**Background**

Car-body plants, and the line builders who equip them, need a floor-mounted six-axis industrial arm for handling heavy pressings and carrying spot-welding guns. It works three shifts among weld spatter, and the plants' own crews look after it. The controller is bought separately and stands in its own cabinet. We are a general machine shop with an assembly hall.

**Goals**

- Payload 210 kg, reach 2,670 mm to the wrist centre.
- Speeds of axes 1 to 6: 120, 105, 110, 165, 150 and 220 degrees a second.
- Hold the payload continuously anywhere in the working range, with its centre up to 250 mm ahead of the tool face and 200 mm off its axis.
- Turn at least 300 degrees about the base.
- 20,000 hours before a major overhaul.
- Any motor comes off without taking the arm apart.
- 400 arms a year, at a factory cost of about 26,000 euro each without controller.

**Constraints**

- Mass at most 1,400 kg, for the plants' 1.5 t hoists.
- The foot and its connectors stay within the plants' 1,000 mm square floor plates, which take M20 anchors.
- Tool face to ISO 9409-1-125-6-M10.
- The cabinet supplies 400 V servo power through one power cable and one signal cable at the base.
- The tool needs air at 6 bar, 24 V and ten signals, handed over on the arm behind the wrist.
- The arm's own motors and cables keep away from the spatter at the tool.
- Mechanical stops catch the first three axes at full speed and load and, as ISO 10218-1 asks, the arm can be moved without drive power.
- We have no machine that finishes gear teeth after hardening, and tooling must pay for itself within two years' output.

The designer's answer:

**What 210 kg asks of each joint**

The load weighs 210 x 9.81 = 2,060 N. I split the reach into 280 mm from the base axis to the shoulder, a 1,090 lower arm, and a forearm 1,285 long set 200 above the elbow: 280 + 1,090 + √(200² + 1,285²) = 2,670 mm in one level line. J2 stops at 80° forward, though, which leaves 280 + 1,090 x sin 80° + 1,300 = 2,654. The tool face lies 265 beyond the wrist centre.

With the load's centre 250 ahead and 200 off the axis, its lever about the elbow (J3) is √(1.80² + 0.40²) = 1.84 m, so 3,800 N m. The forearm and wrist add about 1,630, which makes 5,430. At the shoulder (J2), with the arm 80° forward, the lever is 2.92 m and the load alone asks 6,000 N m. About J4 and J5 it asks 2,060 x 0.552 = 1,140 N m, to which I estimate that the wrist's own weight adds less than 100, and about J6 410.

A 35 N m servo motor on a 201:1 reducer gives 35 x 201 x 0.8 = 5,600 N m. That carries J3 with 170 N m to spare, but not J2.

**Taking weight off the shoulder**

A drive of twice the size would need a motor that no other joint shares, which works against the cost aim. A counterweight giving 6,700 N m at 0.6 m would weigh 1,140 kg and break the mass limit. So a spring balancer pulls on a crank of 160 mm behind the shoulder, from a trunnion 590 behind J2. I estimate that coil springs of this force would work near 1,160 MPa in the room there is, too much to last. Two bought nitrogen springs fit: bore 63, rod 32, 80 bar, so π/4 x (63² − 32²) x 8 = 18.5 kN each. At full lean the pair reaches about 47 kN on a 143 mm lever, 6,700 N m.

With the wrist in front of the elbow, J2 is then left at most 5,350 N m by estimate, 250 under its rating. Gas 10 K colder than at charging takes 6,700 x 10/293 = 230 of that. J1, J2 and J3 share one motor type. If one spring loses its gas, J2 may have to hold about 9,500 N m; its brake holds 50 x 201 = 10,050. That leaves 6% before a loaded arm comes down, so J2 needs a stronger brake, sized for the 9,500 with the reserve usual under hanging loads; whether the reducer bears its closing at full speed is to be checked. Neither this nor the changes called for below are in the model that follows, and all of them hold up its release.

**Three wrist motors at the elbow**

Motors at the wrist would need cables along the forearm, into the spatter. Two of them, 20 kg at 1.285 m, would also add 250 N m to J3 and take it over its rating. So three identical 9.5 N m motors sit on the back of a gear case above the elbow and drive three tubes, one inside another: 55, 40 and 25 mm outside, with 5 mm walls. No cable of the arm enters the forearm.

J4 has a 30:90 spur pair and a 59:1 reducer, 177:1 in all. J5 has 40:80 spurs, a 17:26 bevel pair and the same reducer type. J6 has 42:75 spurs, then runs round the tilt axis by two mitre pairs and an equal spur pair to a smaller 59:1 reducer, 105:1. Rated torques are 1,340, 1,330 and 720 N m. The tightest speed is J4's: 165/6 x 177 = 4,870 rpm, for a 5,000 rpm motor. J2 and J3 turn their motors at 3,520 and 3,690 rpm, under 4,000.

All six reducers are bought cycloidal units whose main bearings also carry the joint, so the castings need only a pilot bore and a face; J5 alone has a further bearing, in the far cheek of its fork. J1's is hollow, since the harness must rise through it. Its motor stands 150 mm to one side and drives through 24 and 96 teeth, 150:1 in all.

**Castings, and teeth we cannot finish**

At 400 a year, patterns pay for themselves, whereas welded links would cost fitting, welding and stress relief every time. Base, turret, lower arm, elbow and both wrist housings are ductile iron sand castings. The mass limit leaves room for iron, the cheaper choice. They need draft, generally 4 mm of stock on machined seats, and windows through which the cores are held and emptied. The lower arm's windows double as harness and cover openings.

The forearm is the exception. With its 14 mm wall, thick collar and root, iron would add about 26 kg at 0.69 m, 175 N m, which is all that J3 has left. It is cast in A356 aluminium and heat-treated.

We turn and hob the gears in 16MnCr5. Bevel teeth are straight, so that our mills can cut them. After hardening, a gear maker grinds the spur flanks and laps the bevel pairs. Each gear is thinned by 0.1, which leaves 0.2 mm of backlash a mesh, and shims set the bevels.

**Running past the end**

A stop that springs back would have to be large, so mine bend or fold and are then renewed. J1 has a 55 mm steel post. The drive's peak of 10,000 N m at 285 mm radius is 35 kN, which on a 105 mm lever puts 226 MPa into the post, below its yield. J2 and J3 have mild steel tubes, 28 outside with a 4 mm wall: 302 mm² at 235 MPa bears 71 kN, against 63 and 68 kN from the drives at peak. Past that they fold at about 110 kN by estimate, before the cast lugs give. Weight can add to the drive, on J2 up to 7,150 / 0.222 = 32 kN when it leans back, so a tube may be pressed with 95 and yield.

**Harness and supply**

Power and signals enter a box at the rear of the foot. The harness rises through a tube of 72 bore, passes over the shoulder, runs inside the lower arm and loops out to the elbow. A plate there has the tool's air fitting and a 12-pole socket. Six buttons on the box release the brakes one at a time from a 24 V service supply, and a battery keeps the encoders' count.

**Assembly and service**

The J1 reducer goes under the turret and both onto the base. The lower arm arrives with the J2 and J3 reducers already on it, then come the elbow and the forearm with its three tubes. The wrist slides onto the tubes, which find their keys one after another. The balancer is pinned on empty and charged afterwards. J1 to J3 motors come off by four screws; wrist motors bring their pinions with them. On J2 to J6 the arm must first be secured, because the brake leaves with the motor, so the tool comes off before anything else. For the J3 motor, the lower arm stands upright and short presses of the release button let the forearm down onto J3's lower stop. Its weight asks at most the 1,630 N m of a level forearm, which puts 1,630 / 0.23 = 7.1 kN on a tube that bears 71, and nothing lifts it. For a wrist motor, the forearm is set level and the wrist hangs nose down, where it has nowhere to fall. A forearm or wrist that is stuck elsewhere hangs in a sling from the hoist instead. J2 must be held against rising too, because the charged balancer still pulls. For that it needs a bolted lock that holds both ways, still to be sized. The bolts between the J1 reducer and the base can only be reached with the robot lifted. Nobody may reach under it on the hoist, so the foot is bolted by its eight anchor holes to a stand: a 20 mm plate with a 560 opening, on four splayed legs of 80 x 80 x 5 tube, 700 high, whose feet stand 1,400 apart. It isn't drawn yet, and its strength is still to be worked out. With the tool off and the arm as drawn, the centre of mass lies about 320 ahead of the base axis by estimate, which is 380 inside the feet. The J1 reducer's seat reaches only 170 from the axis, though, so without its bolts the arm would tip off the base. Before they are loosened, the balancer is emptied and the arm lifted off the turret. One stand stays in our hall, and each plant gets one with its first arm.

**Check against the brief**

- Payload and load centre: met on J4 and J5, under 1,240 of at least 1,330 N m, and on J6, 410 of 720. Not shown yet on J3, and on J2 with the wrist in front of the elbow: both have under a tenth in hand, on estimated weights. J3 has only 170 N m in hand, so the first forearm and wrist castings must be weighed. J2's 250 nearly go in a cold hall, so it needs the larger drive below here too. Missed with the arm leaning back and the forearm folded over backward: J2 then holds up to 6,650 N m, or 7,150 with the load's centre 300 out. That is over its rating and under its 14,000 peak, so fit for passing through and not for dwelling. To dwell there, J2 needs a reducer rated for at least 7,150 N m and a motor of at least 7,150 / (201 x 0.8) = 44.5 N m, both with something over for heavier castings and the peak still limited to 14,000 for the stops; the motor would no longer share J1's and J3's type. Whether the reducer fits inside the ring of stop tubes, and whether the motor's cable bears the higher current, is to be checked.
- Reach: missed by 16 mm. The lower arm must be 17 mm longer, and J2's load worked out again.
- Speeds: met by ratio and motor speed; cycle heating is to be tested.
- Base turn: met, 340°. The harness twists by about 346° a metre by estimate, close to its cables' 360, so this needs a life test.
- 20,000 hours: to be tested. The weak spot is the bearing pair behind J6's input mitre, about 7,900 hours at constant rated torque. It needs a mean torque below 73% of rated. Whether the plants' cycles allow that, and how long reducers and gas springs last in them, must be worked out first.
- Motor removal: met on J1, and on J3 to J6 with the tool off and the forearm or wrist let down first. Missed on J2: its motor also comes off without taking the arm apart, but not safely until its lock exists.
- Mass: met at 1,110 kg. Castings may bring it toward 1,200, still under the limit.
- Floor plate: met by foot and sockets, about 900 x 800 mm, with eight M20 anchors. That leaves about 100 mm for the mating plugs, so their cables should leave sideways; the plugs' own depth is to be checked.
- Tool face: met, six M10 on a 125 circle with a 160 pilot. Cabinet connections: met, one power and one signal socket. Tool supply: met, a 10 bar air fitting and 12 poles.
- Spatter: no motor or cable of the arm lies ahead of the gear case; the seals are to be tested.
- Stops: to be tested, once J2's and J3's energy at full speed and load has been set against what their tubes take up. In a backward overrun the upper balancer barrel swings into a cored trough in the lower arm with 2 mm of play or less, so each casting is gauged there with a template set on the J2 pilot and the crank bore.
- Moving without drive power: met by the release buttons.
- Hardened teeth: met by buying in the finishing.
- Tooling payback and cost: not costed, which must be done before release, against 800 arms and 26,000 euro each. Shared motors and reducers, iron castings and straight bevel teeth serve them; a motor of J2's own works against them.

design.py (build123d, millimetres) builds the pieces and their assembly, and ends with product, the parts list, where each made piece names the folder of its shop programs. Its other words: bodies: what moves as one, the first standing still; joins: how the copies of a body hold; joints: a tree, each at 0 in the pose drawn; loops: pins that close a linkage; couples: gears, screws, belts and cables; cables: drawn only; order: each copy with the way it comes from, and how far; show: about six seconds of the product at work; stands: false if it is held, hung or bolted down; mounted: what a wall, door or bench holds; yearly: how many are made in a year; spec: the ratings, loads, sizes and flows of such a product; drives: what moves each axis; tools: tool points with their payload. Part 1 of 5:

FILE: design.py
"""Six-axis industrial robot, 210 kg payload, 2670 reach. The arm points to -x."""

import math
from collections import defaultdict, namedtuple
from contextlib import contextmanager
from functools import cache

from build123d import *


X, Y, Z = Vector(1, 0, 0), Vector(0, 1, 0), Vector(0, 0, 1)

# ---------------------------------------------------------------- axes and pose
SHOULDER_AHEAD, SHOULDER_HEIGHT = 280, 670
ARM_LENGTH, FOREARM_OFFSET, FOREARM_LENGTH, FLANGE_REACH = 1090, 200, 1285, 265
LEAN, RISE = 7, 6.3  # the lower arm leans forward, the forearm rises
J1_TRAVEL, J2_FORWARD, J2_BACK, J3_UP, J3_DOWN, J4_TRAVEL, J5_TRAVEL, J6_TRAVEL = 170, 80, 60, 115, 70, 300, 125, 360

# ---------------------------------------------------------------- shop sizes
STOCK, DRAFT, LEAD_IN, EDGE, PLAY, PILOT_PLAY, SEAT_GRIP, HUB_GRIP = 4, 1.5, 0.8, 0.5, 0.04, 0.2, 0.01, 0.03
SHRINK, SHIM = 0.04, 0.5  # grip of a shrink fit, thickness of a shim
PITCH = {3: 0.5, 4: 0.7, 5: 0.8, 6: 1, 8: 1.25, 10: 1.5, 12: 1.75, 16: 2, 20: 2.5, 24: 3}
CLEARANCE = {3: 3.4, 4: 4.5, 5: 5.5, 6: 6.6, 8: 9, 10: 11, 12: 13.5, 16: 17.5, 20: 22}
COUNTERBORE = {6: 11, 8: 14, 10: 17, 12: 19, 16: 25}
CAP_HEAD = {5: (8.5, 4), 6: (10, 5), 8: (13, 6), 10: (16, 8), 12: (18, 10), 16: (24, 14)}  # ISO 4762: head, key
BUTTON_HEAD = {3: (5.7, 1.65, 2), 4: (7.6, 2.2, 2.5), 5: (9.5, 2.75, 3), 6: (10.5, 3.3, 4)}  # ISO 7380: head, height, key
NUT = {4: (7, 3.2), 6: (10, 5.2)}  # ISO 4032: flats, height
THIN_NUT = {10: (16, 5), 16: (24, 8)}  # ISO 4035
DOWEL_D, DOWEL_LENGTH, DOWEL_GRIP, DOWEL_LAND, STOP_DOWEL = 8, 20, 0.02, 1, (16, 40)
STOP_DOWEL_SLIP = STOP_DOWEL[0] + 0.03  # a stock oversize reamer: the stops slip onto their two dowels, which are tight in the turret only
GAUGE_HOLE = (6, 10)  # a reamed hole on each side of every joint: a pin gauge that enters both sets the axis to zero
CORD, GLAND_WIDTH, GLAND_DEPTH = 2, 2.6, 1.6  # O-rings, squeezed by a fifth
SHEET, GASKET, GASKET_SQUEEZED = 3, 1, 0.8

# ---------------------------------------------------------------- bought drives
Bolts = namedtuple("Bolts", "count circle m fixing")
Key = namedtuple("Key", "width height length seat")
Reducer = namedtuple("Reducer", "title ratio kg d pilot length flange hub spigot input bore input_end case carrier way")
Way = namedtuple("Way", "circle angle d")  # the grease leaves through the carrier, on the side away from its inlet
Motor = namedtuple("Motor", "title kg square flange spigot circle m shaft shaft_length key length cap cap_length stator rotor")
MAIN_KEY, WRIST_KEY, TUBE_KEY = Key(10, 8, 56, 5), Key(6, 6, 40, 3.5), Key(8, 7, 28, 3)
CROSS_KEY, OUTPUT_KEY, STUB_KEY = Key(6, 6, 20, 3.5), Key(6, 6, 45, 3.5), Key(5, 5, 45, 3)
SPIGOT_HEIGHT, INPUT_SETBACK, MOTOR_GAP, REDUCER_LID = 5, 6, 30, 7
J1_REDUCER = Reducer("hollow cycloidal reducer D450, 37.5:1, 4000 N m", 37.5, 78, 450, 380, 120, (62, 92), 340, 180, 140, 96, 128, Bolts(24, 420, 12, "through"), Bolts(12, 270, 16, "tapped"), Way(224, 150, 10))
J2_REDUCER = Reducer("cycloidal reducer D370, 201:1, 5600 N m", 201, 64, 370, 320, 125, (25, 60), 280, 140, 70, 35, 138, Bolts(20, 345, 12, "tapped"), Bolts(12, 200, 16, "sunk"), Way(200, 90, 8))
J3_REDUCER = Reducer("cycloidal reducer D325 x 140, 201:1, 5600 N m", 201, 59, 325, 284, 140, (35, 65), 244, 120, 70, 35, 153, Bolts(16, 304, 12, "tapped"), Bolts(12, 175, 16, "sunk"), Way(175, 60, 8))
WRIST_REDUCER = Reducer("hollow cycloidal reducer D226, 59:1, 1400 N m", 59, 13, 226, 180, 72, (26, 54), 156, 100, 72, 55, 72, Bolts(12, 202, 8, "through"), Bolts(12, 124, 10, "sunk"), Way(124, 180, 6))
J6_REDUCER = Reducer("cycloidal reducer D184, 59:1, 750 N m", 59, 9, 184, 148, 62, (3, 35), 124, 63, 44, 20, 62, Bolts(12, 166, 8, "sunk"), Bolts(12, 100, 8, "tapped"), Way(72, 180, 6))
MAIN_MOTOR = Motor("AC servo motor 400 V 5.5 kW 35 N m, 4000 rpm at most, with 24 V 50 N m brake, shaft seal and absolute encoder", 30, 180, 18, 114.3, 200, 12, 35, 79, MAIN_KEY, 215, 110, 45, 168, 112)
WRIST_MOTOR = Motor("AC servo motor 400 V 3 kW 9.5 N m, 5000 rpm at most, with 24 V 12 N m brake, shaft seal and absolute encoder", 10, 110, 12, 95, 130, 8, 22, 55, WRIST_KEY, 195, 70, 55, 100, 62)
BEARINGS = {"6901": (12, 24, 6), "6004": (20, 42, 12), "6805": (25, 37, 7), "6806": (30, 42, 7), "6013": (65, 100, 18), "6910": (50, 72, 12), "6911": (55, 80, 13), "6819": (95, 120, 13), "6820": (100, 125, 13)}
SEALED_BEARINGS = ("6805", "6911")  # the gear grease passes through the others
NEEDLE_BEARING = (40, 50, 30)  # NK 40/30
CIRCLIPS = {20: (19, 1.2, 1.3, 23.4), 25: (23.9, 1.2, 1.3, 28.6), 55: (52, 2, 2.15, 62.5)}  # DIN 471: groove, thickness, groove width, outside
SHIMS = {20: 28, 25: 30, 30: 42, 55: 68}  # outside
# Shaft seals, DIN 3760: shaft, outside, width. Each runs on a hard track, with its open side toward the grease
TUBE_SEAL, SHAFT_SEAL, FORK_SEAL = (80, 100, 10), (55, 72, 8), (90, 110, 12)
WHEEL_SEALS = {"J4": (63, 85, 10), "J5": (48, 62, 8), "J6": (28, 40, 7)}
PIVOT_SEAL = (40, 50, 4)  # these face outward, so that old grease is pushed out and dirt stays out

# ---------------------------------------------------------------- stops of axes 2 and 3
# Each end of a range has a mild steel tube with a polyurethane buffer in its mouth. The tube bears 71 kN, which is more than the drive's peak gives.
CRUSH_D, CRUSH_WALL, CRUSH_LENGTH, BUFFER_HEIGHT, BUFFER_STEM = 28, 4, {"J2": 70, "J3": 40}, 6, 6
STOP_Y, STOP_LUG_TOP, OVERTRAVEL = -94, -76, 1.5  # the tubes' axes; degrees from the end of a range to its buffer
BACK_OVERTRAVEL, BACK_OVERRUN = 0.5, 11.5  # J2 leaning back: degrees from the end of its range to the buffer, and to the end of the tube's stroke

# ---------------------------------------------------------------- base
FOOT_D, FOOT_TOP, FOOT_UNDER, ANCHOR_CIRCLE, ANCHOR_PAD = 800, 25, 3, 700, 76
ANCHOR_ANGLES, FLOOR_DOWELS = (38, 51, 125, 140), [(-365, 0), (152, 350)]
FOOT_NOTCH = [(-420, 62), (-356, 88, 16), (-318, 205, 16), (-345, 245), (-420, 245)]
DRUM_D, DRUM_TOP, DRUM_WALL, DRUM_BLEND = 476, 232, 22, 24
J1_SEAT, BASE_CEILING = 190, 160
BLOCK_PLAN, BLOCK_TOP, BASE_WALL = [(-138, 170), (-138, 312, 14), (-15, 332, 40), (188, 326, 14), (188, 120)], 145, 18
BASE_EYES, EYE_BOSS = [(162, 282), (-108, 280)], (46, 92)  # threads for four M20 eyebolts, which lift the whole robot
DUCT_HALF, DUCT_END, DUCT_LEDGE = 168, 360, (14, 38)
SPANNER_NOTCH, SPANNER_ANGLE, DRAIN_HEIGHT = (100, 184), 60, 175  # each screw of the turret can be turned to this notch in the drum's rim
WEDGE_X, WEDGE_FOOT, WEDGE_SLOPE, WEDGE_TOP = 48, 388, 12, 96
FOOT_COVER, FOOT_COVER_SCREWS, FOOT_WINDOW = (122, 108, 86), (88, 62), (62, 40)
# J1's stop is a ductile post. It bears the drive's 10000 N m at 230 MPa; struck at full speed and reach it bends by some 40 degrees,
# which takes up the 6.6 kJ, and is then renewed
STOP_RADIUS, STOP_ANGLE, POST_D, POST_FOOT, POST_TOP, POST_BOSS, POST_SCREW = 285, 99, 55, 65, 276, 92, (120, 16)
POST_SLEEVE, SLEEVE_STRETCH = (40, 60, 45), 1  # bore, outside, length
BOX_END, BOX_HALF, BOX_TOP, BOX_WALL = 466, 228, 144, 12
BOX_MIDDLE = (BOX_TOP + FOOT_UNDER) / 2
BATTERY_X, BATTERY_COVER, BATTERY_WINDOW, BATTERY_SCREWS = 417, (72, 100), (44, 60), (56, 84)
TUBE_D, TUBE_BORE, TUBE_FLANGE, TUBE_TOP = 80, 72, (130, 10), 383

# ---------------------------------------------------------------- turret
SKIRT_D, DECK_UNDER, DECK_TOP, DOME_TOP = 476, 344, 362, 380
SKIRT_UNDER = J1_SEAT + J1_REDUCER.flange[1]
DECK_EDGE = -348
DECK_PLAN = [(-168, DECK_EDGE, 12), (182, DECK_EDGE, 8), (182, -120), (-232, -120), (-232, -215, 20), (-185, -245, 30)]
FORK_PADS, FORK_PAD, FORK_PAD_UNDER = (-52, 144), (68, 40), 296
NOSE_PLAN, NOSE_UNDER, NOSE_ROOF = [(-310, 62, 14), (-310, -62, 14), (-238, -158, 8), (-150, -158), (-150, 158), (-238, 158, 8)], 290, 26
LUG_UNDER, LUG_TOP, LUG_FOOT, LUG_SIZE, LUG_SCREWS, LUG_DOWELS = 226, 318, (108, 34), (34, 56), 76, 28
CHEEK_LEDGE, CHEEK_RIB, CHEEK_RIM = (104, 28, 392), (18, 8), (24, 545)
CHEEK_HAUNCH, HAUNCH_HEIGHT, HAUNCH_SLOPE = [(-309, -46, 44), (-130, -46, 44), (-130, 74, 44), (-303, 74, 44)], 130, 15  # behind the cheek's foot
# The foot is a closed box; its core is held through the nose and through a window in the rear edge
CHEEK_HOLLOW = [(-278, 296, 10), (-242, 296, 10), (-242, 380, 20), (-122, 386, 14), (-122, 516, 10), (-210, 466, 80), (-330, 458, 12), (-278, 380, 40)]
CHEEK_WALL, CHEEK_WINDOW = 26, (28, 450)
TURRET_EYES = [(FORK_PADS[0], -326, DECK_TOP), (150, 140, DOME_TOP), (-90, 178, DOME_TOP)]  # threads for M16 eyebolts
JOINT_Y, J3_Y = -110, -125  # the reducer faces of the lower arm
CHEEK_R, CHEEK_FRONT, CHEEK_BACK = 192, JOINT_Y + J2_REDUCER.flange[1], JOINT_Y + J2_REDUCER.length + MOTOR_GAP
J2_STOP_ANGLE, J2_STOP_RADIUS, STOP_BLOCK, STOP_BLOCK_HALF = 211, 232, (86, 62, 60), 10.5  # the block's ends are radial, so many degrees from its middle
TRUNNION = Vector(310, -220, SHOULDER_HEIGHT)
BRACKET_GAP, BRACKET_T, BRACKET_R, TRUNNION_RECESS = 92, 36, 74, (86, 16)
BRACKET_HOLE = (213, 554)
# A closed box ties the two brackets to each other and to the skirt; its core leaves by a window at the rear
BRACKET_BOX, BRACKET_BOX_WALL, BRACKET_WINDOW = [(104, 318), (186, 318), (300, 366), (300, 468), (164, 468), (104, 372)], 16, (84, 56)
J1_MOTOR_Y, STAND_D, STAND_TOP, STAND_PLATE, STAND_SCREWS = 150, 136, 485, 22, Bolts(4, 98, 8, "sunk")
J1_MODULE, J1_PINION_TEETH, CENTRE_TEETH, CENTRE_FACE = 2.5, 24, 96, (318, 340)
CENTRE_SCREWS, CENTRE_BEARING_Z, PINION_BEARING_Z = Bolts(6, 124, 6, "sunk"), 347, 372

# ---------------------------------------------------------------- balancer, about its trunnion
CRANK = Vector(148, TRUNNION.Y, 60)
BARREL_D, BARREL_WALL, BARREL_Z, BARREL_FRONT, BARREL_REAR, BARREL_RECESS = 140, 5, 71, -288, 116, 3
END_R, FRONT_PLATE_T, REAR_PLATE_T, LUG_Y, LUG_LENGTH = 76, 25, 15, 50, 40
SADDLE_FACE, SADDLE_LENGTH = 88, 70
PIN_D, PIVOT_BORE, PIVOT_DEPTH = *NEEDLE_BEARING[:2], NEEDLE_BEARING[2] + PIVOT_SEAL[2]
PIVOT_SHOULDER = (45, 4)  # bore and width of the shoulder between the crosshead's two bearings
CROSSHEAD_EYE, CROSSHEAD_BAR, CROSSHEAD_HALF, CROSSHEAD_WIDTH = 42, (45, 85), 95, 2 * PIVOT_DEPTH + PIVOT_SHOULDER[1]
BARREL_PLAY, TRUNNION_PLAY = 1, 0.8
# Each barrel holds a pulling nitrogen spring, since coil springs of this force would not last in this room. The two pull 37 kN at dead centre and
# 47 kN at full lean, which is 6700 N m on J2 forward and 4700 N m back. They hang by their rear flanges, so the end plates only guide them
GAS_BAR, GAS_BORE, GAS_TUBE, GAS_SHELL, GAS_WALL, GAS_ENDS, GAS_FLANGE, GAS_NOSE = 80, 63, 71, 115, 5, (40, 20), 6, (56, 8)
ROD_D, ROD_RECESS, PISTON_AT, PISTON_T, VALVE_D = 32, 5, 480, 30, 14

# ---------------------------------------------------------------- lower arm: z along it from J2, x to the rear
ARM_INNER, ARM_PARTING, ARM_OUTER, ARM_HUB, ARM_WALL, ARM_EDGE = -116, -134, -290, -150, 12, 10
HEAD_R, HEAD_RECESS_R, HEAD_RECESS_FROM, HEAD_TAB, HUB_R, LOBE_R = 156, 133, 985, (48, 193, 170), 175, 205
ARM_FRONT = [(-196, -70), (-214, 40), (-203, 170), (-188, 302), (-180, 434), (-175, 567), (-169, 699), (-162, 830), (-157, 961)]
ARM_CREASE = [(-186, -70), (-200, 30), (-182, 162), (-153, 310), (-134, 445), (-126, 572), (-123, 699), (-125, 830), (-139, 965)]
ARM_REAR = [(146, 982), (115, 858), (95, 732), (85, 605), (82, 476), (82, 347), (90, 225), (116, 156), (165, 122), (202, 80), (205, 10), (186, -70)]
FOOT_NOTCH_ARM = [(-178, -130), (-164, 87, 18), (-84, 93, 26), (-58, -66, 60), (38, -62, 45), (56, -26, 14), (260, -50), (260, -130)]
FOOT_WINDOW_ARM = [(-28, 85, 14), (-21, 147, 10), (50, 140, 20), (106, 112, 22), (98, 53, 22), (35, 62, 30)]
ARM_SCOOP, ARM_RIDGE, ARM_GROOVE = [(-112, 186, 12), (-26, 178, 12), (-40, 104, 12), (-104, 108, 12)], [(32, 262), (32, 344)], [(74, -14), (104, 20)]
FORK_HALF, FORK_TOP, CRANK_RECESS, CRANK_HOLE = CROSSHEAD_WIDTH / 2 + 3, 200, (60, 14), (153, 8)
Cover = namedtuple("Cover", "x z width height radius")
LOWER_COVER, UPPER_COVER, COVER_RIM, COVER_Y = Cover(-42, 280, 112, 158, 28), Cover(20, 636, 100, 138, 25), 20, -292
HARNESS_IN, HARNESS_OUT, HARNESS_WINDOW = (-50, 355), (-24, 740), (70, 124)
TROUGH_PLAY, TROUGH_END_PLAY, TROUGH_RAMP, TROUGH_BLEND, TROUGH_LIP = 2, 8, 50, 50, 3  # for the upper barrel, leaning back; the lip is the outer wall's edge
HEAD_FLOOR, TAB_OUTER, TAB_ROOT, GATE_PAD = J3_Y + ARM_HUB - JOINT_Y, -200, 90, (40, 3)
J2_TUBE_RADIUS, J2_TUBE_SKEW, J3_UP_RADIUS, J3_DOWN_RADIUS = 222, 4, 180, 230  # J2's tubes meet the block squarely when half folded

# ---------------------------------------------------------------- elbow, about J3
ELBOW_R, ELBOW_FRONT, ELBOW_BACK, GUSSET_BACK = 166, J3_Y + J3_REDUCER.flange[1], J3_Y + J3_REDUCER.length + MOTOR_GAP, 17
CASE_FRONT, CASE_REAR, CASE_ROOM, CASE_HALF, CASE_TOP, CASE_R = -268, -147, (-234, -166), 132, 354, 122
CASE_FLATS = 238  # for the jaws
CASE_PILOT, FOREARM_SCREWS = 190, Bolts(12, 215, 12, "sunk")
WRIST_MOTORS = {"J4": (-72, 96), "J5": (72, 96), "J6": (108, -45)}  # y, z from the forearm's axis
SPUR_MODULE, WRIST_TEETH = 2, {"J4": (30, 90), "J5": (40, 80), "J6": (42, 75)}
WHEEL_FACES = {"J4": (-230, -212), "J5": (-208, -190), "J6": (-186, -170)}
GUSSET_POCKETS = [(-254, 24, 8), (-176, 24, 8), (-160, 74, 8), (-250, 74, 8)], [(-258, -4, 7), (-178, -4, 7), (-160, -80, 7)]
EYE_RADIUS, EYE_ANGLE, EYE_SIZE, EYE_HEIGHT, RING_PAD = 224, 151, 54, 52, (180, 26, 76)
# A valve block or dress pack screws on top of the gear case; tool air and signals end in a plate on its far side
CASE_BOX_FRONT, VALVE_SCREWS, SUPPLY_PLATE, SUPPLY_SCREWS, SUPPLY_PORTS = -254, (70, 60), (108, 48), (-42, 28), {"air": -2, "signals": 34}

# ---------------------------------------------------------------- forearm, about its axis at the foot of the offset
FOREARM_D, FOREARM_WALL, FLANGE_FRONT, COLLAR_D, COLLAR_POCKET = 150, 14, -305, 238, 22
ROOT_D, ROOT_LENGTH, ROOT_PILOT, ROOT_SCREWS = 178, 48, (96, 6), Bolts(12, 132, 12, "sunk")  # the thick end that is bolted to the flange, inside
J4_TUBE, J5_TUBE, J6_TUBE, SHAFT_WALL, J4_BEARING_X = SHAFT_SEAL[0], 40, 25, 5, -282
STUB_D, KEYED_STUB = 16, 55  # the stubs in the ends of the J6 tube

# ---------------------------------------------------------------- wrist, about its centre
J4_FACE, J5_FACE, J6_FACE = 228, -62, -243  # output faces of the three reducers
COLLAR_FRONT = J4_FACE + WRIST_REDUCER.flange[1] - FOREARM_LENGTH
WRIST_FLANGE_D, WRIST_FLANGE_T, NECK_HALF, NECK_D, KNUCKLE_R, KNUCKLE_SIDE = 184, 26, 46, 108, 74, 46
ROUND_D, ROUND_INNER, ROUND_FACE_D, ROUND_OUTER = 250, -66, 186, -162
NOSE_D, CHEEK_HALF, FAR_INNER, FAR_FLOOR, FAR_RIM = 210, 74, 49, 78, 114
GEAR_COVER_T, ROUND_SCREWS = 5, Bolts(12, WRIST_REDUCER.case.circle, 6, "sunk")
NOSE_FACE, NOSE_BACK = J6_FACE + J6_REDUCER.flange[1], J6_FACE + J6_REDUCER.length
NOSE_STEP, NOSE_PAD = (-150, -94, -10), (-186, -110, -112)
CROSS_OFFSET, CROSS_TEETH, CROSS_FACE, CROSS_BEARINGS = 120, 60, (90, 108), (34, 74)
BEVEL_MODULE, BEVEL_TEETH, MITRE_TEETH, BEVEL_ROOT_RADIUS = 3.5, (17, 26), 14, 0.65
BEVEL_RUN_OUT = 1.07  # the gaps run out behind the heel, at this share of the cone distance
# After hardening, the spur teeth are ground and the bevel pairs lapped. Each finished gear is thinned by the backlash,
# so a mesh has 0.2, which is under one minute of arc at any joint
BACKLASH = 0.1
NECK_BEARINGS, MITRE_BEARINGS = (136, 210), (44, 51, 135)  # a matched pair stands behind the input mitre's head
CARTRIDGE_D, CARTRIDGE_SCREWS, FORK_SEAL_Y, FORK_BEARING_Y = 60, Bolts(6, 78, 6, "sunk"), 52, 66
FORK_BORE_FLOOR = FORK_BEARING_Y - 1  # the reducer locates the tilting housing, so the fork bearing's outer ring floats
TOOL_FLANGE_D, TOOL_PILOT, TOOL_RECESS, TOOL_SCREWS = 176, 160, 80, Bolts(6, 125, 10, "tapped")  # ISO 9409-1-125-6-M10

# ---------------------------------------------------------------- electrics
SADDLE_WIDTH, SADDLE_SPAN, SADDLE_RISE, SADDLE_FOOT, SADDLE_T = 20, 52, 44, 20, 2
SADDLE_SCREWS = SADDLE_SPAN + 2 * SADDLE_T + SADDLE_FOOT + 4
BOARD, BOARD_SCREWS, BOARD_Y, STANDOFF = (110, 80, 1.6), (100, 70), 150, 22
BOARD_PLUGS = {"supply": (-46, -14), "brakes": (-46, 10), "encoders": (47, -6), "battery": (47, 8)} | {f"button {k + 1}": ((k // 2 - 1) * 30, (k % 2 - 0.5) * 66) for k in range(6)}
Socket = namedtuple("Socket", "y flange cutout screws m")
POWER_SOCKET, SIGNAL_SOCKET = Socket(0, (165, 90), (120, 82), (148, 70), 6), Socket(-115, (44, 115), (36, 82), (32, 103), 4)  # sizes 48B and 16B
AIR_INLET, EARTH_POINT, PORT_THREAD, PORT_LENGTH = (-170, 24), (-170, -28), 16, 16
# Diameter and place across the harness of each of its strands
STRANDS = (
    {f"J{k + 1} power": (12 if k < 3 else 10, (k % 3 - 1) * 12.5, k // 3 * 12.5 - 9) for k in range(6)}
    | {f"J{k + 1} encoder": (6, (k - 2.5) * 6.4, 13) for k in range(6)}
    | {"earth": (4, -21, -3), "air": (8, 22, -3), "signals": (6, 22, 6)}
)
ENTRY, ENTRY_SCREWS, ENTRY_SPREAD, ENTRY_HEIGHT = (110, 18), 86, 1.2, 67  # the split cable entry plates that grip and seal the harness

# ---------------------------------------------------------------- frames of the links
WORLD = Location()
SHOULDER = Vector(-SHOULDER_AHEAD, 0, SHOULDER_HEIGHT)
ARM = Pos(SHOULDER) * Rot(0, -LEAN, 0)
ELBOW = Pos((ARM * Pos(0, 0, ARM_LENGTH)).position) * Rot(0, RISE, 0)
FOREARM = ELBOW * Pos(0, 0, FOREARM_OFFSET)
WRIST = FOREARM * Pos(-FOREARM_LENGTH, 0, 0)
CRANK_LINE = (ARM * Pos(CRANK)).position - TRUNNION
BALANCER = Pos(TRUNNION) * Rot(0, math.degrees(math.atan2(CRANK_LINE.Z, -CRANK_LINE.X)), 0)
CROSSHEAD = BALANCER * Pos(-CRANK_LINE.length, 0, 0)


# ================================================================ drawing aids
def frame(origin, way, across=None):
    """A plane at origin that faces along way."""
    if across is None:
        across = Y if abs(way.X) > 0.9 else X - way * way.X
    return Plane(Vector(origin), x_dir=across, z_dir=way)


def facing_back(plane):
    return Plane(plane.origin, x_dir=plane.x_dir, z_dir=-plane.z_dir)


def side(y):
    """The x-z plane at y; it faces -y."""
    return Plane.XZ.offset(-y)


def polar(radius, angle, y=0):
    """A point in the side view, the angle counted from +x toward +z."""
    return Vector(radius * math.cos(math.radians(angle)), y, radius * math.sin(math.radians(angle)))


def ring(plane, circle, count, start=0.5):
    """Evenly spaced points on a circle, the first one start pitches from the plane's x."""
    turns = [2 * math.pi * (k + start) / count for k in range(count)]
    return [plane.from_local_coords((circle / 2 * math.cos(t), circle / 2 * math.sin(t), 0)) for t in turns]


def bolt_ring(plane, bolts):
    return ring(plane, bolts.circle, bolts.count)


def dowel_at(plane, bolts):
    return ring(plane, bolts.circle, 1, 0)


def corners(plane, width, height):
    return [plane.from_local_coords((i * width / 2, j * height / 2, 0)) for i in (-1, 1) for j in (-1, 1)]


def plan_polar(radius, angle, z):
    """A point about the upright axis, the angle counted from +x toward +y."""
    return Vector(radius, 0, z).rotate(Axis.Z, angle)


def outline(points):
    """A face through (x, y) or (x, y, corner radius)."""
    if sum(a[0] * b[1] - a[1] * b[0] for a, b in zip(points, points[1:] + points[:1])) < 0:
        points = points[::-1]
    flat, turns = [Vector(p[0], p[1]) for p in points], []
    for k, p in enumerate(flat):
        back, ahead = (flat[k - 1] - p).normalized(), (flat[(k + 1) % len(flat)] - p).normalized()
        radius, half = points[k][2] if len(points[k]) > 2 else 0, math.radians(back.get_angle(ahead)) / 2
        run = radius / math.tan(half)
        turns.append((p + back * run, p + (back + ahead).normalized() * (radius / math.sin(half) - radius), p + ahead * run) if radius else (p,))
    edges = []
    for turn, following in zip(turns, turns[1:] + turns[:1]):
        edges += [Edge.make_three_point_arc(*turn)] if len(turn) > 1 else []
        edges.append(Edge.make_line(turn[-1], following[0]))
    return Face(Wire(edges))


def belt(circles):
    """A face wrapped anticlockwise round (x, y, radius); a negative radius is a hollow."""
    runs = []
    for a, b in zip(circles, circles[1:] + circles[:1]):
        angle = math.atan2(b[1] - a[1], b[0] - a[0]) - math.acos((a[2] - b[2]) / math.dist(a[:2], b[:2]))
        out = Vector(math.cos(angle), math.sin(angle))
        runs.append((Vector(*a[:2]) + out * a[2], Vector(*b[:2]) + out * b[2]))
    edges = []
    for (start, end), (following, _) in zip(runs, runs[1:] + runs[:1]):
        edges += [Edge.make_line(start, end), Edge.make_tangent_arc(end, (end - start).normalized(), following)]
    return Face(Wire(edges))


def rounded(width, height, radius, x=0, y=0):
    return outline([(x + i * width / 2, y + j * height / 2, radius) for i, j in ((-1, -1), (1, -1), (1, 1), (-1, 1))])


def disc(d, x=0, y=0):
    return Face(Wire.make_circle(d / 2, Plane((x, y, 0))))


def hexagon(flats):
    return outline([(p.X, p.Y) for p in ring(Plane.XY, flats / math.cos(math.pi / 6), 6, 0)])


def prism(plane, face, height, draft=0, edge=0):
    """The face raised from the plane, with draft, and its far edge rounded."""
    if height < 0:
        return prism(Plane(plane.origin, x_dir=plane.x_dir, z_dir=-plane.z_dir), face.mirror(Plane.XZ), -height, draft, edge)
    face = face if face.normal_at().Z > 0 else -face
    solid = Solid.extrude_taper(face, Z * height, draft) if draft else Solid.extrude(face, Z * height)
    if edge:
        solid = solid.fillet(edge, solid.faces().sort_by(Axis.Z)[-1].edges())
    return solid.moved(plane.location)


def spun(plane, points):
    """(r, z) or (r, z, corner radius) revolved about the plane's z."""
    return Solid.revolve(Plane.XZ * outline(points), 360, Axis.Z).moved(plane.location)


def rod(plane, d, start, end):
    return Solid.make_cylinder(d / 2, end - start, plane.offset(start))


def hoop(bore, d, start, end):
    return spun(Plane.XY, [(bore / 2, start), (d / 2, start), (d / 2, end), (bore / 2, end)])


# ---------------------------------------------------------------- machined features: way points out of the metal
Cut = namedtuple("Cut", "kind name points way d depth rough fit", defaults=(0, False))


def facing(name, points, way, d, hole=0, stock=STOCK + 1):
    """A round or rounded (width, height) seat, cut down through its stock."""
    return Cut("face", name, points, way, d, stock, hole)


def boring(name, points, way, d, depth, cored=0, fit=False):
    return Cut("bore", name, points, way, d, depth, cored, fit)


def slot(name, start, end, way, width, depth):
    """One run of a cutter; start and end lie on the floor."""
    return Cut("slot", name, [Vector(start), Vector(end)], way, width, depth)


def holes(name, points, way, d, depth):
    return Cut("drill", name, points, way, d, depth)


def sinks(name, points, way, d, depth):
    return Cut("sink", name, points, way, d, depth)


def taps(name, points, way, m, depth):
    return Cut("tap", name, points, way, m, depth)


def reams(name, points, way, d, depth):
    return Cut("ream", name, points, way, d, depth)


def lead_in(name, point, way, d):
    """The chamfer of a bore that is cut from its other end."""
    return Cut("lead", name, [point], way, d, LEAD_IN, 0, True)


def gauge_hole(point, way):
    return reams("zero gauge", [Vector(point)], way, *GAUGE_HOLE)


def screw_holes(name, points, way, m, depth, sunk=0):
    return [holes(name, points, way, CLEARANCE[m], depth + 1)] + ([sinks(name, points, way, COUNTERBORE[m], sunk)] if sunk else [])


def seat_for(bearing):
    return BEARINGS[bearing][0] + SEAT_GRIP


def bore_for(bearing):
    return BEARINGS[bearing][1] - SEAT_GRIP


def sliding_bore(bearing):
    """H7, for an outer ring that goes in where no tool can press it."""
    return BEARINGS[bearing][1]


def way_at(plane, reducer):
    return ring(plane, reducer.way.circle, 1, reducer.way.angle / 360)[0]


def ring_rebate(name, point, way, bore):
    """The gland of an O-ring that lies round a spigot of that size."""
    return boring(name, [point], way, bore + 2 * GLAND_WIDTH + 1, GLAND_DEPTH, bore - 20)


def keyseat(d, middle, key):
    reach = (key.length - key.width) / 2
    return slot("keyseat", (d / 2 - key.seat, 0, middle - reach), (d / 2 - key.seat, 0, middle + reach), X, key.width, key.seat)


def keyway(bore, key, start, end):
    """The broached way in a hub, on its +x side."""
    top = keyway_top(bore, key)
    return Solid.make_box(top, key.width, end - start, Plane((0, -key.width / 2, start)))


def keyway_top(bore, key):
    return bore / 2 + key.height - key.seat + 0.3


def tap_drill(m):
    return round(m - PITCH[m] + 0.01, 1) if m < 12 else {12: 10.2, 16: 14, 20: 17.5, 24: 21}[m]


def drill_size(cut):
    return tap_drill(cut.d) if cut.kind == "tap" else round(cut.d - (0.2 if cut.d < 13 else 0.5), 1) if cut.kind == "ream" else cut.d


def drilled_depth(cut):
    return cut.depth + {"tap": 3 * PITCH.get(cut.d, 0), "ream": 0.5}.get(cut.kind, 0)


def point_length(d):
    return d / 2 / math.tan(math.radians(59))


def chips(cut):
    """What one feature takes away."""
    if cut.kind == "slot":
        start, end = cut.points
        return [prism(frame(start, cut.way, (end - start).normalized()), belt([(0, 0, cut.d / 2), ((end - start).length, 0, cut.d / 2)]), cut.depth)]
    low, high = (0, cut.depth) if cut.kind == "face" else (-cut.depth, 1)
    if isinstance(cut.d, tuple):
        return [prism(frame(p, cut.way).offset(low), rounded(*cut.d, 11), high - low) for p in cut.points]
    r, floor = cut.d / 2, [(cut.d / 2, low), (0, low)]
    if cut.kind in ("drill", "tap", "ream"):
        core, end = drill_size(cut), -drilled_depth(cut)
        floor = [(r, low)] + ([] if cut.kind == "drill" else [(core / 2, low), (core / 2, end)]) + [(0, end - point_length(core))]
    mouth = [(r + LEAD_IN, high), (r + LEAD_IN, 0), (r, -LEAD_IN)] if cut.fit else [(r, high)]
    floor = floor[cut.kind == "lead":]
    return [spun(frame(p, cut.way), [(0, high), *mouth, *floor]) for p in cut.points]


def blend(radius):
    """Fillets the seam that the last addition made."""
    fillet(edges(Select.NEW), radius)


def machine(cuts):
    """Takes the features off the part that is being built."""
    for cut in cuts:
        add(chips(cut), mode=Mode.SUBTRACT, clean=False)


# ---------------------------------------------------------------- turned pieces, along z
Turned = namedtuple("Turned", "outer inner grooves ground", defaults=((), (), ()))


def steps(z, *parts):
    """(r, z) points from z on: (d, to) is a cylinder, (d, d at its end, to) a cone."""
    points = []
    for *ds, to in parts:
        points += [p for p in ((ds[0] / 2, z), (ds[-1] / 2, to)) if p not in points[-1:]]
        z = to
    return points


def half_section(shape):
    """The closed half section, anticlockwise, with its square outside corners chamfered."""
    inner = shape.inner or [(0, shape.outer[0][1]), (0, shape.outer[-1][1])]
    loop, out = [Vector(*p) for p in shape.outer + inner[::-1]], []
    for k, p in enumerate(loop):
        back, ahead = loop[k - 1] - p, loop[(k + 1) % len(loop)] - p
        square = p.X > 0 and min(back.length, ahead.length) > 1.2 and ahead.normalized().cross(back.normalized()).Z > 0.999
        out += [p + back.normalized() * EDGE, p + ahead.normalized() * EDGE] if square else [p]
    return [(round(p.X, 4), round(p.Y, 4)) for p in out]


def turn(shape):
    """Revolves the half section into the part that is being built, and cuts its grooves."""
    revolve(Plane.XZ * outline(half_section(shape)), Axis.Z)
    for d, start, width in shape.grooves:
        add(hoop(d, 400, start, start + width), mode=Mode.SUBTRACT)


def clip_groove(shaft, start):
    """For a circlip that begins at start and bears on the groove's far flank."""
    d, thickness, width, _ = CIRCLIPS[shaft]
    return d, start + thickness - width, width


# ---------------------------------------------------------------- gears: a tooth stands on +x
def flank(module, teeth, count=7):
    """(radius, half the tooth's angle) from root to tip of a 20 degree involute."""
    involute = lambda a: math.tan(a) - a
    pitch = module * teeth / 2
    base, root, tip = pitch * math.cos(math.radians(20)), pitch - 1.25 * module, pitch + module
    at_base = math.pi / 2 / teeth - BACKLASH / 2 / pitch + involute(math.radians(20))
    radii = [root + (tip + 0.4 - root) * k / (count - 1) for k in range(count)]
    return [(r, at_base - involute(math.acos(min(base / r, 1)))) for r in radii]


def gap_wire(left, right):
    return Wire([Edge.make_spline(left), Edge.make_line(left[-1], right[-1]), Edge.make_spline(right[::-1]), Edge.make_line(right[0], left[0])])


def cut_teeth(module, teeth, start, end):
    sides = [[Vector(r * math.cos(math.pi / teeth - a), s * r * math.sin(math.pi / teeth - a), start - 0.1) for r, a in flank(module, teeth)] for s in (-1, 1)]
    gap = Solid.extrude(Face(gap_wire(*sides)), Z * (end - start + 0.2))
    add([gap.rotate(Axis.Z, (k + 0.5) * 360 / teeth) for k in range(teeth)], mode=Mode.SUBTRACT, clean=False)


def tip_d(module, teeth):
    return module * (teeth + 2)


def cone_point(teeth, mate, height, share=1):
    """(r, z) of a bevel gear from its apex: height above the pitch cone at the heel, at that share of the cone distance."""
    angle = math.atan2(teeth, mate)
    return share * (BEVEL_MODULE * teeth / 2 + height * math.cos(angle)), share * (BEVEL_MODULE * mate / 2 - height * math.sin(angle))


def bevel_flank(teeth, mate, count=7):
    """The +y side of the gap on +x, at the heel, from root to tip."""
    virtual = teeth / math.cos(math.atan2(teeth, mate))
    points = []
    for r, a in flank(BEVEL_MODULE, virtual, count):
        x, z = cone_point(teeth, mate, r * math.cos(math.pi / virtual - a) - BEVEL_MODULE * virtual / 2)
        points.append(Vector(x, r * math.sin(math.pi / virtual - a), z))
    return points


def cut_bevel_teeth(teeth, mate, toe):
    heel = bevel_flank(teeth, mate)
    ends = [Face(gap_wire(*[[Vector(p.X, s * p.Y, p.Z) * share for p in heel] for s in (-1, 1)])) for share in (toe - 0.06, BEVEL_RUN_OUT)]
    gap = Solid.make_loft([end.fillet_2d(BEVEL_ROOT_RADIUS, end.vertices().sort_by(Axis.X)[:2]).wire() for end in ends], ruled=True)
    add([gap.rotate(Axis.Z, (k + 0.5) * 360 / teeth) for k in range(teeth)], mode=Mode.SUBTRACT, clean=False)


def bevel_rim(teeth, mate, front):
    """Face cone and back cone of a blank that is faced off at z = front."""
    crown, back = cone_point(teeth, mate, BEVEL_MODULE), cone_point(teeth, mate, -1.5 * BEVEL_MODULE)
    return [(crown[0] * front / crown[1], front), crown, back]


def meshed(driver, driver_teeth, plane, teeth, contact):
    """The plane turned about its z until its gear meshes with the driver's, and its turns to one of the driver."""
    a, b = driver.to_local_coords(contact), plane.to_local_coords(contact)
    sense = math.copysign(1, driver.z_dir.cross(contact - driver.origin).dot(plane.z_dir.cross(contact - plane.origin)))
    past = math.degrees(math.atan2(a.Y, a.X)) * driver_teeth / 360
    angle = (math.degrees(math.atan2(b.Y, b.X)) + (0.5 - sense * past) * 360 / teeth) % (360 / teeth)
    return Plane(plane.location * Rot(0, 0, angle)), sense * driver_teeth / teeth


# ================================================================ base
J1_PLANE = frame((0, 0, J1_SEAT), Z)
ANCHORS = [Vector(ANCHOR_CIRCLE / 2, 0, 0).rotate(Axis.Z, s * a) for a in ANCHOR_ANGLES for s in (-1, 1)]
POST_SEAT = frame(plan_polar(STOP_RADIUS, STOP_ANGLE, BLOCK_TOP), Z)
POST_SET = frame(plan_polar(STOP_RADIUS + POST_D / 2 + POST_SCREW[1], STOP_ANGLE, POST_SCREW[0]), plan_polar(1, STOP_ANGLE, 0), Z)
J1_DRAIN = frame(plan_polar(DRUM_D / 2 - 3, J1_REDUCER.way.angle, DRAIN_HEIGHT), plan_polar(1, J1_REDUCER.way.angle, 0), Z)
J1_GAUGE = plan_polar(1, 120, 0)
BOX_SCREWS = corners(frame((DUCT_END, 0, BOX_MIDDLE), X), 2 * DUCT_HALF - 26, 84)
TUBE_SCREWS = Bolts(4, 108, 6, "through")
BASE_SADDLE, BASE_EARTH = frame((248, 0, BOX_TOP - BASE_WALL), -Z, Y), frame((82, -62, BASE_CEILING), -Z)


def wedge_plane(way):
    """The sloping seat of a foot cover, on the side way = -1 or 1."""
    out = (Y * way).rotate(Axis.X, way * WEDGE_SLOPE)
    up = Z.rotate(Axis.X, way * WEDGE_SLOPE)
    return Plane(Vector(WEDGE_X, way * WEDGE_FOOT, FOOT_UNDER) + up * (FOOT_COVER[2] / 2 + 1), x_dir=X * -way, z_dir=out)


def saddle_holes(plane):
    return [plane.from_local_coords((s * SADDLE_SCREWS / 2, 0, 0)) for s in (-1, 1)]


def both_sides(points):
    return [points, [(p[0], -p[1], *p[2:]) for p in points]]


@cache
def base_body():
    """As cast, before the core is taken out."""
    under, r = Plane.XY.offset(FOOT_UNDER), DRUM_D / 2
    with BuildPart() as part:
        recess = J1_REDUCER.pilot / 2 + 6
        add(spun(frame(Vector(), Z, -X), [(0, FOOT_UNDER), (r + 1, FOOT_UNDER), (r - 4, DRUM_TOP, 4), (recess + 2, DRUM_TOP, 3), (recess, J1_SEAT + STOCK), (0, J1_SEAT + STOCK)]))
        add([prism(under, outline(block), BLOCK_TOP + 2 - FOOT_UNDER, DRAFT, 5) for block in both_sides(BLOCK_PLAN)])
        blend(10)
        add(prism(under, rounded(DUCT_END + STOCK - 100, 2 * DUCT_HALF + 8, 0, (DUCT_END + STOCK + 100) / 2 + 1.5), BOX_TOP - FOOT_UNDER, DRAFT, 4))
        blend(6)
        add(prism(under, rounded(DUCT_END + STOCK - 150, 2 * (DUCT_HALF + DUCT_LEDGE[0]), 0, (DUCT_END + STOCK + 150) / 2 - 1), DUCT_LEDGE[1] - FOOT_UNDER, DRAFT, 5))
        add(prism(frame(plan_polar(r - 20, SPANNER_ANGLE, SPANNER_NOTCH[1]), Z, plan_polar(1, SPANNER_ANGLE, 0)), rounded(70, SPANNER_NOTCH[0], 10), 60, -DRAFT), mode=Mode.SUBTRACT)
        plan = disc(FOOT_D) + rounded(200, 2 * BOX_HALF, 0, DUCT_END - 60) - rounded(200, FOOT_D, 0, DUCT_END + STOCK + 100)
        add(prism(under, plan.face(), FOOT_TOP - FOOT_UNDER, DRAFT, 5))
        for notch in both_sides(FOOT_NOTCH):
            add(prism(Plane.XY.offset(FOOT_TOP + 1), outline(notch), -FOOT_TOP, DRAFT), mode=Mode.SUBTRACT)
        for way in (-1, 1):
            add(prism(wedge_plane(way).offset(-1), rounded(300, 160, 0), 40), mode=Mode.SUBTRACT)
        add(spun(Plane.XY, [(r - 10, FOOT_TOP - 4), (r + 40, FOOT_TOP - 4), (r + 39, FOOT_TOP - 1), (r + 1, FOOT_TOP + 2, DRUM_BLEND), (r - 3, FOOT_TOP + 40), (r - 10, FOOT_TOP + 40)]))
        for way in (-1, 1):
            seat = wedge_plane(way)
            low, high, half = -FOOT_COVER[2] / 2 - 20, WEDGE_TOP - seat.origin.Z, FOOT_COVER[0] / 2 + 5
            add(prism(seat, outline([(-half - 1, low), (half + 1, low), (half - 8, high, 5), (8 - half, high, 5)]), -62) & rod(under, 2 * FOOT_D, 0, 200))
        add([prism(frame(p + Z * FOOT_UNDER, -Z), disc(ANCHOR_PAD), FOOT_UNDER + STOCK, 10) for p in ANCHORS])
    return part.part


@cache
def base_room():
    under, r = Plane.XY.offset(-10), DRUM_D / 2 - DRUM_WALL
    with BuildPart() as part:
        add(spun(Plane.XY, [(0, -10), (r + 1, -10), (r - 3, BASE_CEILING - STOCK, 16), (TUBE_D / 2 - 3, BASE_CEILING - STOCK), (TUBE_D / 2 - 4, J1_SEAT + 30), (0, J1_SEAT + 30)]))
        add(prism(under, rounded(DUCT_END - 70, 2 * DUCT_HALF - 50, 0, (DUCT_END + 130) / 2), BOX_TOP - BASE_WALL + 10, DRAFT, 10))
        for pocket in both_sides([(-116, 238, 8), (-116, 292, 8), (-15, 310, 20), (166, 305, 8), (166, 200, 8), (70, 246, 60)]):
            add(prism(under, outline(pocket), BLOCK_TOP - BASE_WALL + 6, DRAFT, 5))
        # bosses hang in these pockets, for the eyebolts and for the stop post
        add([prism(frame((*p, BLOCK_TOP), -Z), disc(EYE_BOSS[0] + 6), BLOCK_TOP - EYE_BOSS[1], 2 * DRAFT) for points in both_sides(BASE_EYES) for p in points], mode=Mode.SUBTRACT)
        add(prism(facing_back(POST_SEAT), disc(POST_BOSS + 6), BLOCK_TOP - POST_FOOT + 18, DRAFT), mode=Mode.SUBTRACT)
        add(prism(facing_back(POST_SEAT.offset(20)), disc(POST_D - 2 * STOCK), BLOCK_TOP, 1))  # a bent post is driven out from below
        for way in (-1, 1):
            add(prism(frame(wedge_plane(way).origin + Y * way * 20, Y * -way), rounded(*FOOT_WINDOW, 10), 215))
    return part.part


def base_cuts():
    ceiling, half = frame((0, 0, BASE_CEILING), Z), BOX_HALF + 20
    return [
        facing("floor pads", ANCHORS, -Z, ANCHOR_PAD + 2),
        facing("seat of the carrier bolts", [ceiling.origin], -Z, J1_REDUCER.carrier.circle + 40, TUBE_D - 8),
        ring_rebate("cable tube O-ring", ceiling.origin, -Z, TUBE_D),
        slot("box face, lower half", (DUCT_END + 10, -half, 74), (DUCT_END + 10, half, 74), -Z, 20, 74),
        facing("J1 reducer seat", [J1_PLANE.origin], Z, J1_REDUCER.pilot + 8, TUBE_D - 8),
        boring("J1 pilot", [J1_PLANE.origin], Z, J1_REDUCER.spigot, SPIGOT_HEIGHT + 1, TUBE_D - 8, fit=True),
        boring("cable tube bore", [J1_PLANE.origin - Z * 6], Z, TUBE_D + PILOT_PLAY, 25, TUBE_D - 8),
        facing("stop post seat", [POST_SEAT.origin], Z, POST_D + 14, stock=3),
        boring("stop post bore", [POST_SEAT.origin], Z, POST_D, BLOCK_TOP - POST_FOOT, POST_D / 2, fit=True),
        slot("box face, upper half", (DUCT_END + 10, -half, 72), (DUCT_END + 10, half, 72), Z, 20, 74),
        holes("anchor holes", [p + Z * (FOOT_TOP + 2) for p in ANCHORS], Z, CLEARANCE[20], FOOT_TOP + 3),
        *screw_holes("carrier bolts", bolt_ring(J1_PLANE, J1_REDUCER.carrier), Z, 16, J1_SEAT - BASE_CEILING),
        reams("dowel", dowel_at(J1_PLANE, J1_REDUCER.carrier), Z, DOWEL_D, DOWEL_LENGTH / 2),
        taps("cable tube", bolt_ring(ceiling, TUBE_SCREWS), -Z, 6, 12),
        taps("earth screw", [BASE_EARTH.origin], -Z, 6, 14),
        taps("harness saddle", saddle_holes(BASE_SADDLE), -Z, 6, 12),
        taps("stop post", [POST_SET.origin], POST_SET.z_dir, 10, POST_SCREW[1] + 3),
        taps("eyebolts", [Vector(*p, BLOCK_TOP + 2) for points in both_sides(BASE_EYES) for p in points], Z, 20, 34),
        reams("floor dowels", [Vector(*p, FOOT_TOP) for p in FLOOR_DOWELS], Z, 16, FOOT_TOP),
        holes("grease way", [way_at(J1_PLANE, J1_REDUCER)], Z, J1_REDUCER.way.d, J1_SEAT - DRAIN_HEIGHT),
        holes("grease drain", [J1_DRAIN.origin], J1_DRAIN.z_dir, tap_drill(16), (DRUM_D - J1_REDUCER.way.circle) / 2),
        taps("grease drain", [J1_DRAIN.origin], J1_DRAIN.z_dir, 16, 20),
        gauge_hole(J1_GAUGE * (DRUM_D / 2 - 3) + Z * (DRUM_TOP - 20), J1_GAUGE),
        taps("connector box", BOX_SCREWS, X, 8, 18),
        *[taps("foot cover", corners(wedge_plane(way), *FOOT_COVER_SCREWS), wedge_plane(way).z_dir, 5, 10) for way in (-1, 1)],
    ]


@cache
def make_base():
    with BuildPart() as part:
        add(base_body())
        add(base_room(), mode=Mode.SUBTRACT)
        machine(base_cuts())
    return part.part


# ================================================================ turret
J2_PLANE = frame(SHOULDER + Y * JOINT_Y, Y)
J2_STOP = frame(SHOULDER + polar(J2_STOP_RADIUS, J2_STOP_ANGLE, CHEEK_FRONT), -Y, polar(1, J2_STOP_ANGLE + 90))
LUG_SEAT = frame(plan_polar(STOP_RADIUS, STOP_ANGLE + 180, LUG_TOP), -Z, plan_polar(1, STOP_ANGLE - 90, 0))
LUG_HOLES, LUG_PINS = [Vector(s * LUG_SCREWS / 2, 0) for s in (-1, 1)], [Vector(0, s * LUG_DOWELS / 2) for s in (-1, 1)]
TURRET_GATE = Vector(-124, DECK_EDGE + 1, DECK_UNDER)

STOP_BLOCK_SCREWS, STOP_BLOCK_PINS, STOP_BLOCK_SUNK = [Vector(0, s * 15, 0) for s in (-1, 1)], [Vector(s * 24, 0, 0) for s in (-1, 1)], 19
STAND_PLANE = frame((0, J1_MOTOR_Y, DOME_TOP), Z, Vector(-1, 1, 0))
TRUNNION_SEATS = [frame(TRUNNION + Y * s * (BRACKET_GAP + BRACKET_T - TRUNNION_RECESS[1]), Y * s) for s in (-1, 1)]
TRUNNION_SCREWS = Bolts(4, 66, 8, "through")
TURRET_SADDLE = frame(SHOULDER + Vector(0, 8, CHEEK_R + 4), Z)
J1_GREASE = [Vector(x, y, DOME_TOP) for x, y in ((105, 30), (20, -110))]  # inlet, and the vent that is opened to drain it
TURRET_ENTRY, J2_GAUGE = frame((0, 0, DOME_TOP), Z, X + Y), polar(J2_REDUCER.d / 2 + 8, 270)
# Holes for the screws that hold the casting on the table
SIDE_HOLDING = [Vector(BRACKET_HOLE[0], TRUNNION.Y - BRACKET_GAP - BRACKET_T, BRACKET_HOLE[1]), *[Vector(x, CHEEK_FRONT + 3, z) for x, z in ((-348, 474), (-297, 438), (-143, 435), (-146, 478))]]
DECK_HOLDING = [Vector(x, y, DECK_TOP + 16) for x, y in ((4, -337), (-120, -300), (-252, -92), (-252, 92))]


def grease_inlet(plane, reducer):
    """In the wall behind a main reducer, beside the motor."""
    return ring(plane.offset(reducer.length + MOTOR_GAP), reducer.pilot - 44, 1, 0)[0]


def entry_screws(plane):
    return corners(plane, ENTRY_SCREWS, ENTRY_SCREWS)


@cache
def turret_body():
    under, r = Plane.XY.offset(DECK_UNDER), SKIRT_D / 2
    with BuildPart() as part:
        add(spun(Plane.XY, [(0, SKIRT_UNDER - STOCK), (r - 2, SKIRT_UNDER - STOCK), (r, DECK_UNDER), (r - 1, DECK_TOP + 1, 8), (r - 28, DECK_TOP + 2, 30), (r - 80, DOME_TOP, 60), (0, DOME_TOP)]))
        add(prism(under, outline(DECK_PLAN), DECK_TOP - DECK_UNDER, DRAFT, 4))
        add(prism(under, outline(NOSE_PLAN), NOSE_UNDER - DECK_UNDER, DRAFT, 5))
        for x in FORK_PADS:  # pads under the deck's edge, each with a rib to the skirt
            add(prism(under, rounded(*FORK_PAD, 6, x, DECK_EDGE + FORK_PAD[1] / 2), FORK_PAD_UNDER - DECK_UNDER, DRAFT, 3))
            add(prism(under, rounded(24, 180, 6, x, -240), -40, DRAFT, 4))
        # between them, the pad of the stop lug
        add(prism(under, rounded(FORK_PADS[1] - FORK_PADS[0], 150, 6, sum(FORK_PADS) / 2, -252), LUG_TOP - STOCK - DECK_UNDER, DRAFT))
        add(prism(frame(STAND_PLANE.origin - Z * 30, Z), disc(STAND_D + 8), 30 + STOCK, DRAFT))
        blend(6)
        add([prism(frame(Vector(p) - Z * 30, Z), disc(38), 30, DRAFT, 3) for p in TURRET_EYES[1:]])
        # shoulder cheek, with a haunch at its foot, which the balancer twists; with the stop's lug and a pad for the harness saddle
        cheek = belt([(SHOULDER.X, SHOULDER.Z, CHEEK_R), (-298, 336, 10), (SHOULDER.X + CHEEK_R - 10, 336, 10)])
        add(prism(side(CHEEK_BACK - 3), cheek, CHEEK_BACK - CHEEK_FRONT - 6, 0, 5))
        add(rod(frame(SHOULDER, Y), J2_REDUCER.d + 2, CHEEK_FRONT - STOCK, CHEEK_BACK + STOCK))
        add(prism(J2_STOP.offset(-64), rounded(STOP_BLOCK[0] + 20, STOP_BLOCK[1] + 28, 10, 0, 14), 64 + 2))
        add(prism(TURRET_SADDLE.offset(-24), rounded(SADDLE_SCREWS + 24, 40, 8), 24))
        blend(6)
        add(prism(under, outline(CHEEK_HAUNCH), HAUNCH_HEIGHT, HAUNCH_SLOPE))
        blend(6)
        length, width, top = CHEEK_LEDGE
        add(prism(under, rounded(length, 2 * width, 8, SHOULDER.X + CHEEK_R - 3 - length / 2, CHEEK_FRONT + 3), top - DECK_UNDER, DRAFT, 5))
        add(prism(side(CHEEK_FRONT + 6), belt([(-292, 344, CHEEK_RIB[0] / 2), (-408, 520, CHEEK_RIB[0] / 2)]), CHEEK_RIB[1] + 3, 0, 3))
        width, top = CHEEK_RIM
        add(prism(side(CHEEK_FRONT + 6), belt([(SHOULDER.X + CHEEK_R - 6 - width / 2, z, width / 2) for z in (CHEEK_LEDGE[2] - 12, top)]), CHEEK_RIB[1] + 1, 0, 3))
        # balancer brackets and the box between them
        head = (TRUNNION.X, TRUNNION.Z, BRACKET_R)
        near = belt([(44, 354, 6), (190, 338, 8), (296, 372, 16), (352, 540, -40), head])
        far = belt([(146, 354, 6), (190, 338, 8), (296, 372, 16), (352, 540, -40), head, (190, 500, 50)])
        add(prism(side(TRUNNION.Y - BRACKET_GAP), near, BRACKET_T, 0, 5))
        add(prism(side(TRUNNION.Y + BRACKET_GAP), far, -BRACKET_T, 0, 5))
        blend(10)
        add(prism(side(TRUNNION.Y + BRACKET_GAP + 20), outline([(*p, 8) for p in BRACKET_BOX]), 2 * BRACKET_GAP + 40))
    return part.part


@cache
def turret_room():
    r, roof = J1_REDUCER.pilot / 2 - STOCK, CENTRE_FACE[1] + 5
    with BuildPart() as part:
        add(spun(Plane.XY, [(0, SKIRT_UNDER - 20), (r, SKIRT_UNDER - 20), (r - 2, roof - 2, 12), (146, roof), (38, roof), (37, DOME_TOP + 20), (0, DOME_TOP + 20)]))
        add(rod(STAND_PLANE, 74, -80, -34))
        add(rod(STAND_PLANE, 62, -40, 20))
        add(rod(J2_PLANE, J2_REDUCER.pilot - 2 * STOCK, 40, J2_REDUCER.length + 3))
        add(rod(J2_PLANE, MAIN_MOTOR.spigot - 2 * STOCK, 100, J2_REDUCER.length + MOTOR_GAP + 20))
        middle = (CHEEK_FRONT + CHEEK_BACK) / 2
        add([prism(side(middle), outline(CHEEK_HOLLOW), way * (CHEEK_BACK - 3 - CHEEK_WALL - middle), 0, 8) for way in (-1, 1)])
        add(rod(frame((SHOULDER.X + CHEEK_R, middle, CHEEK_WINDOW[1]), X), CHEEK_WINDOW[0], -50, 10))
        nose = outline([(-296, 56, 8), (-296, -56, 8), (-232, -140), (-150, -140), (-150, 140), (-232, 140)]) - disc(SKIRT_D - 4)
        add(prism(Plane.XY.offset(NOSE_UNDER - 6), nose.face(), DECK_UNDER - NOSE_ROOF - NOSE_UNDER + 6))
        (front, _), (rear, low), (_, high), (knee, _), wall = *BRACKET_BOX[1:5], BRACKET_BOX_WALL
        hollow = outline([(knee - 36, low - 4, 12), (front + 4, low - 22, 12), (rear - wall, low + 12, 12), (rear - wall, high - wall, 12), (knee + 10, high - wall, 12)])
        add(prism(side(TRUNNION.Y + BRACKET_GAP - 8), hollow, 2 * BRACKET_GAP - 16))
        add(prism(frame((rear - 2 * wall, TRUNNION.Y, (low + high) / 2), X), rounded(*BRACKET_WINDOW, 26), 3 * wall))
    return part.part
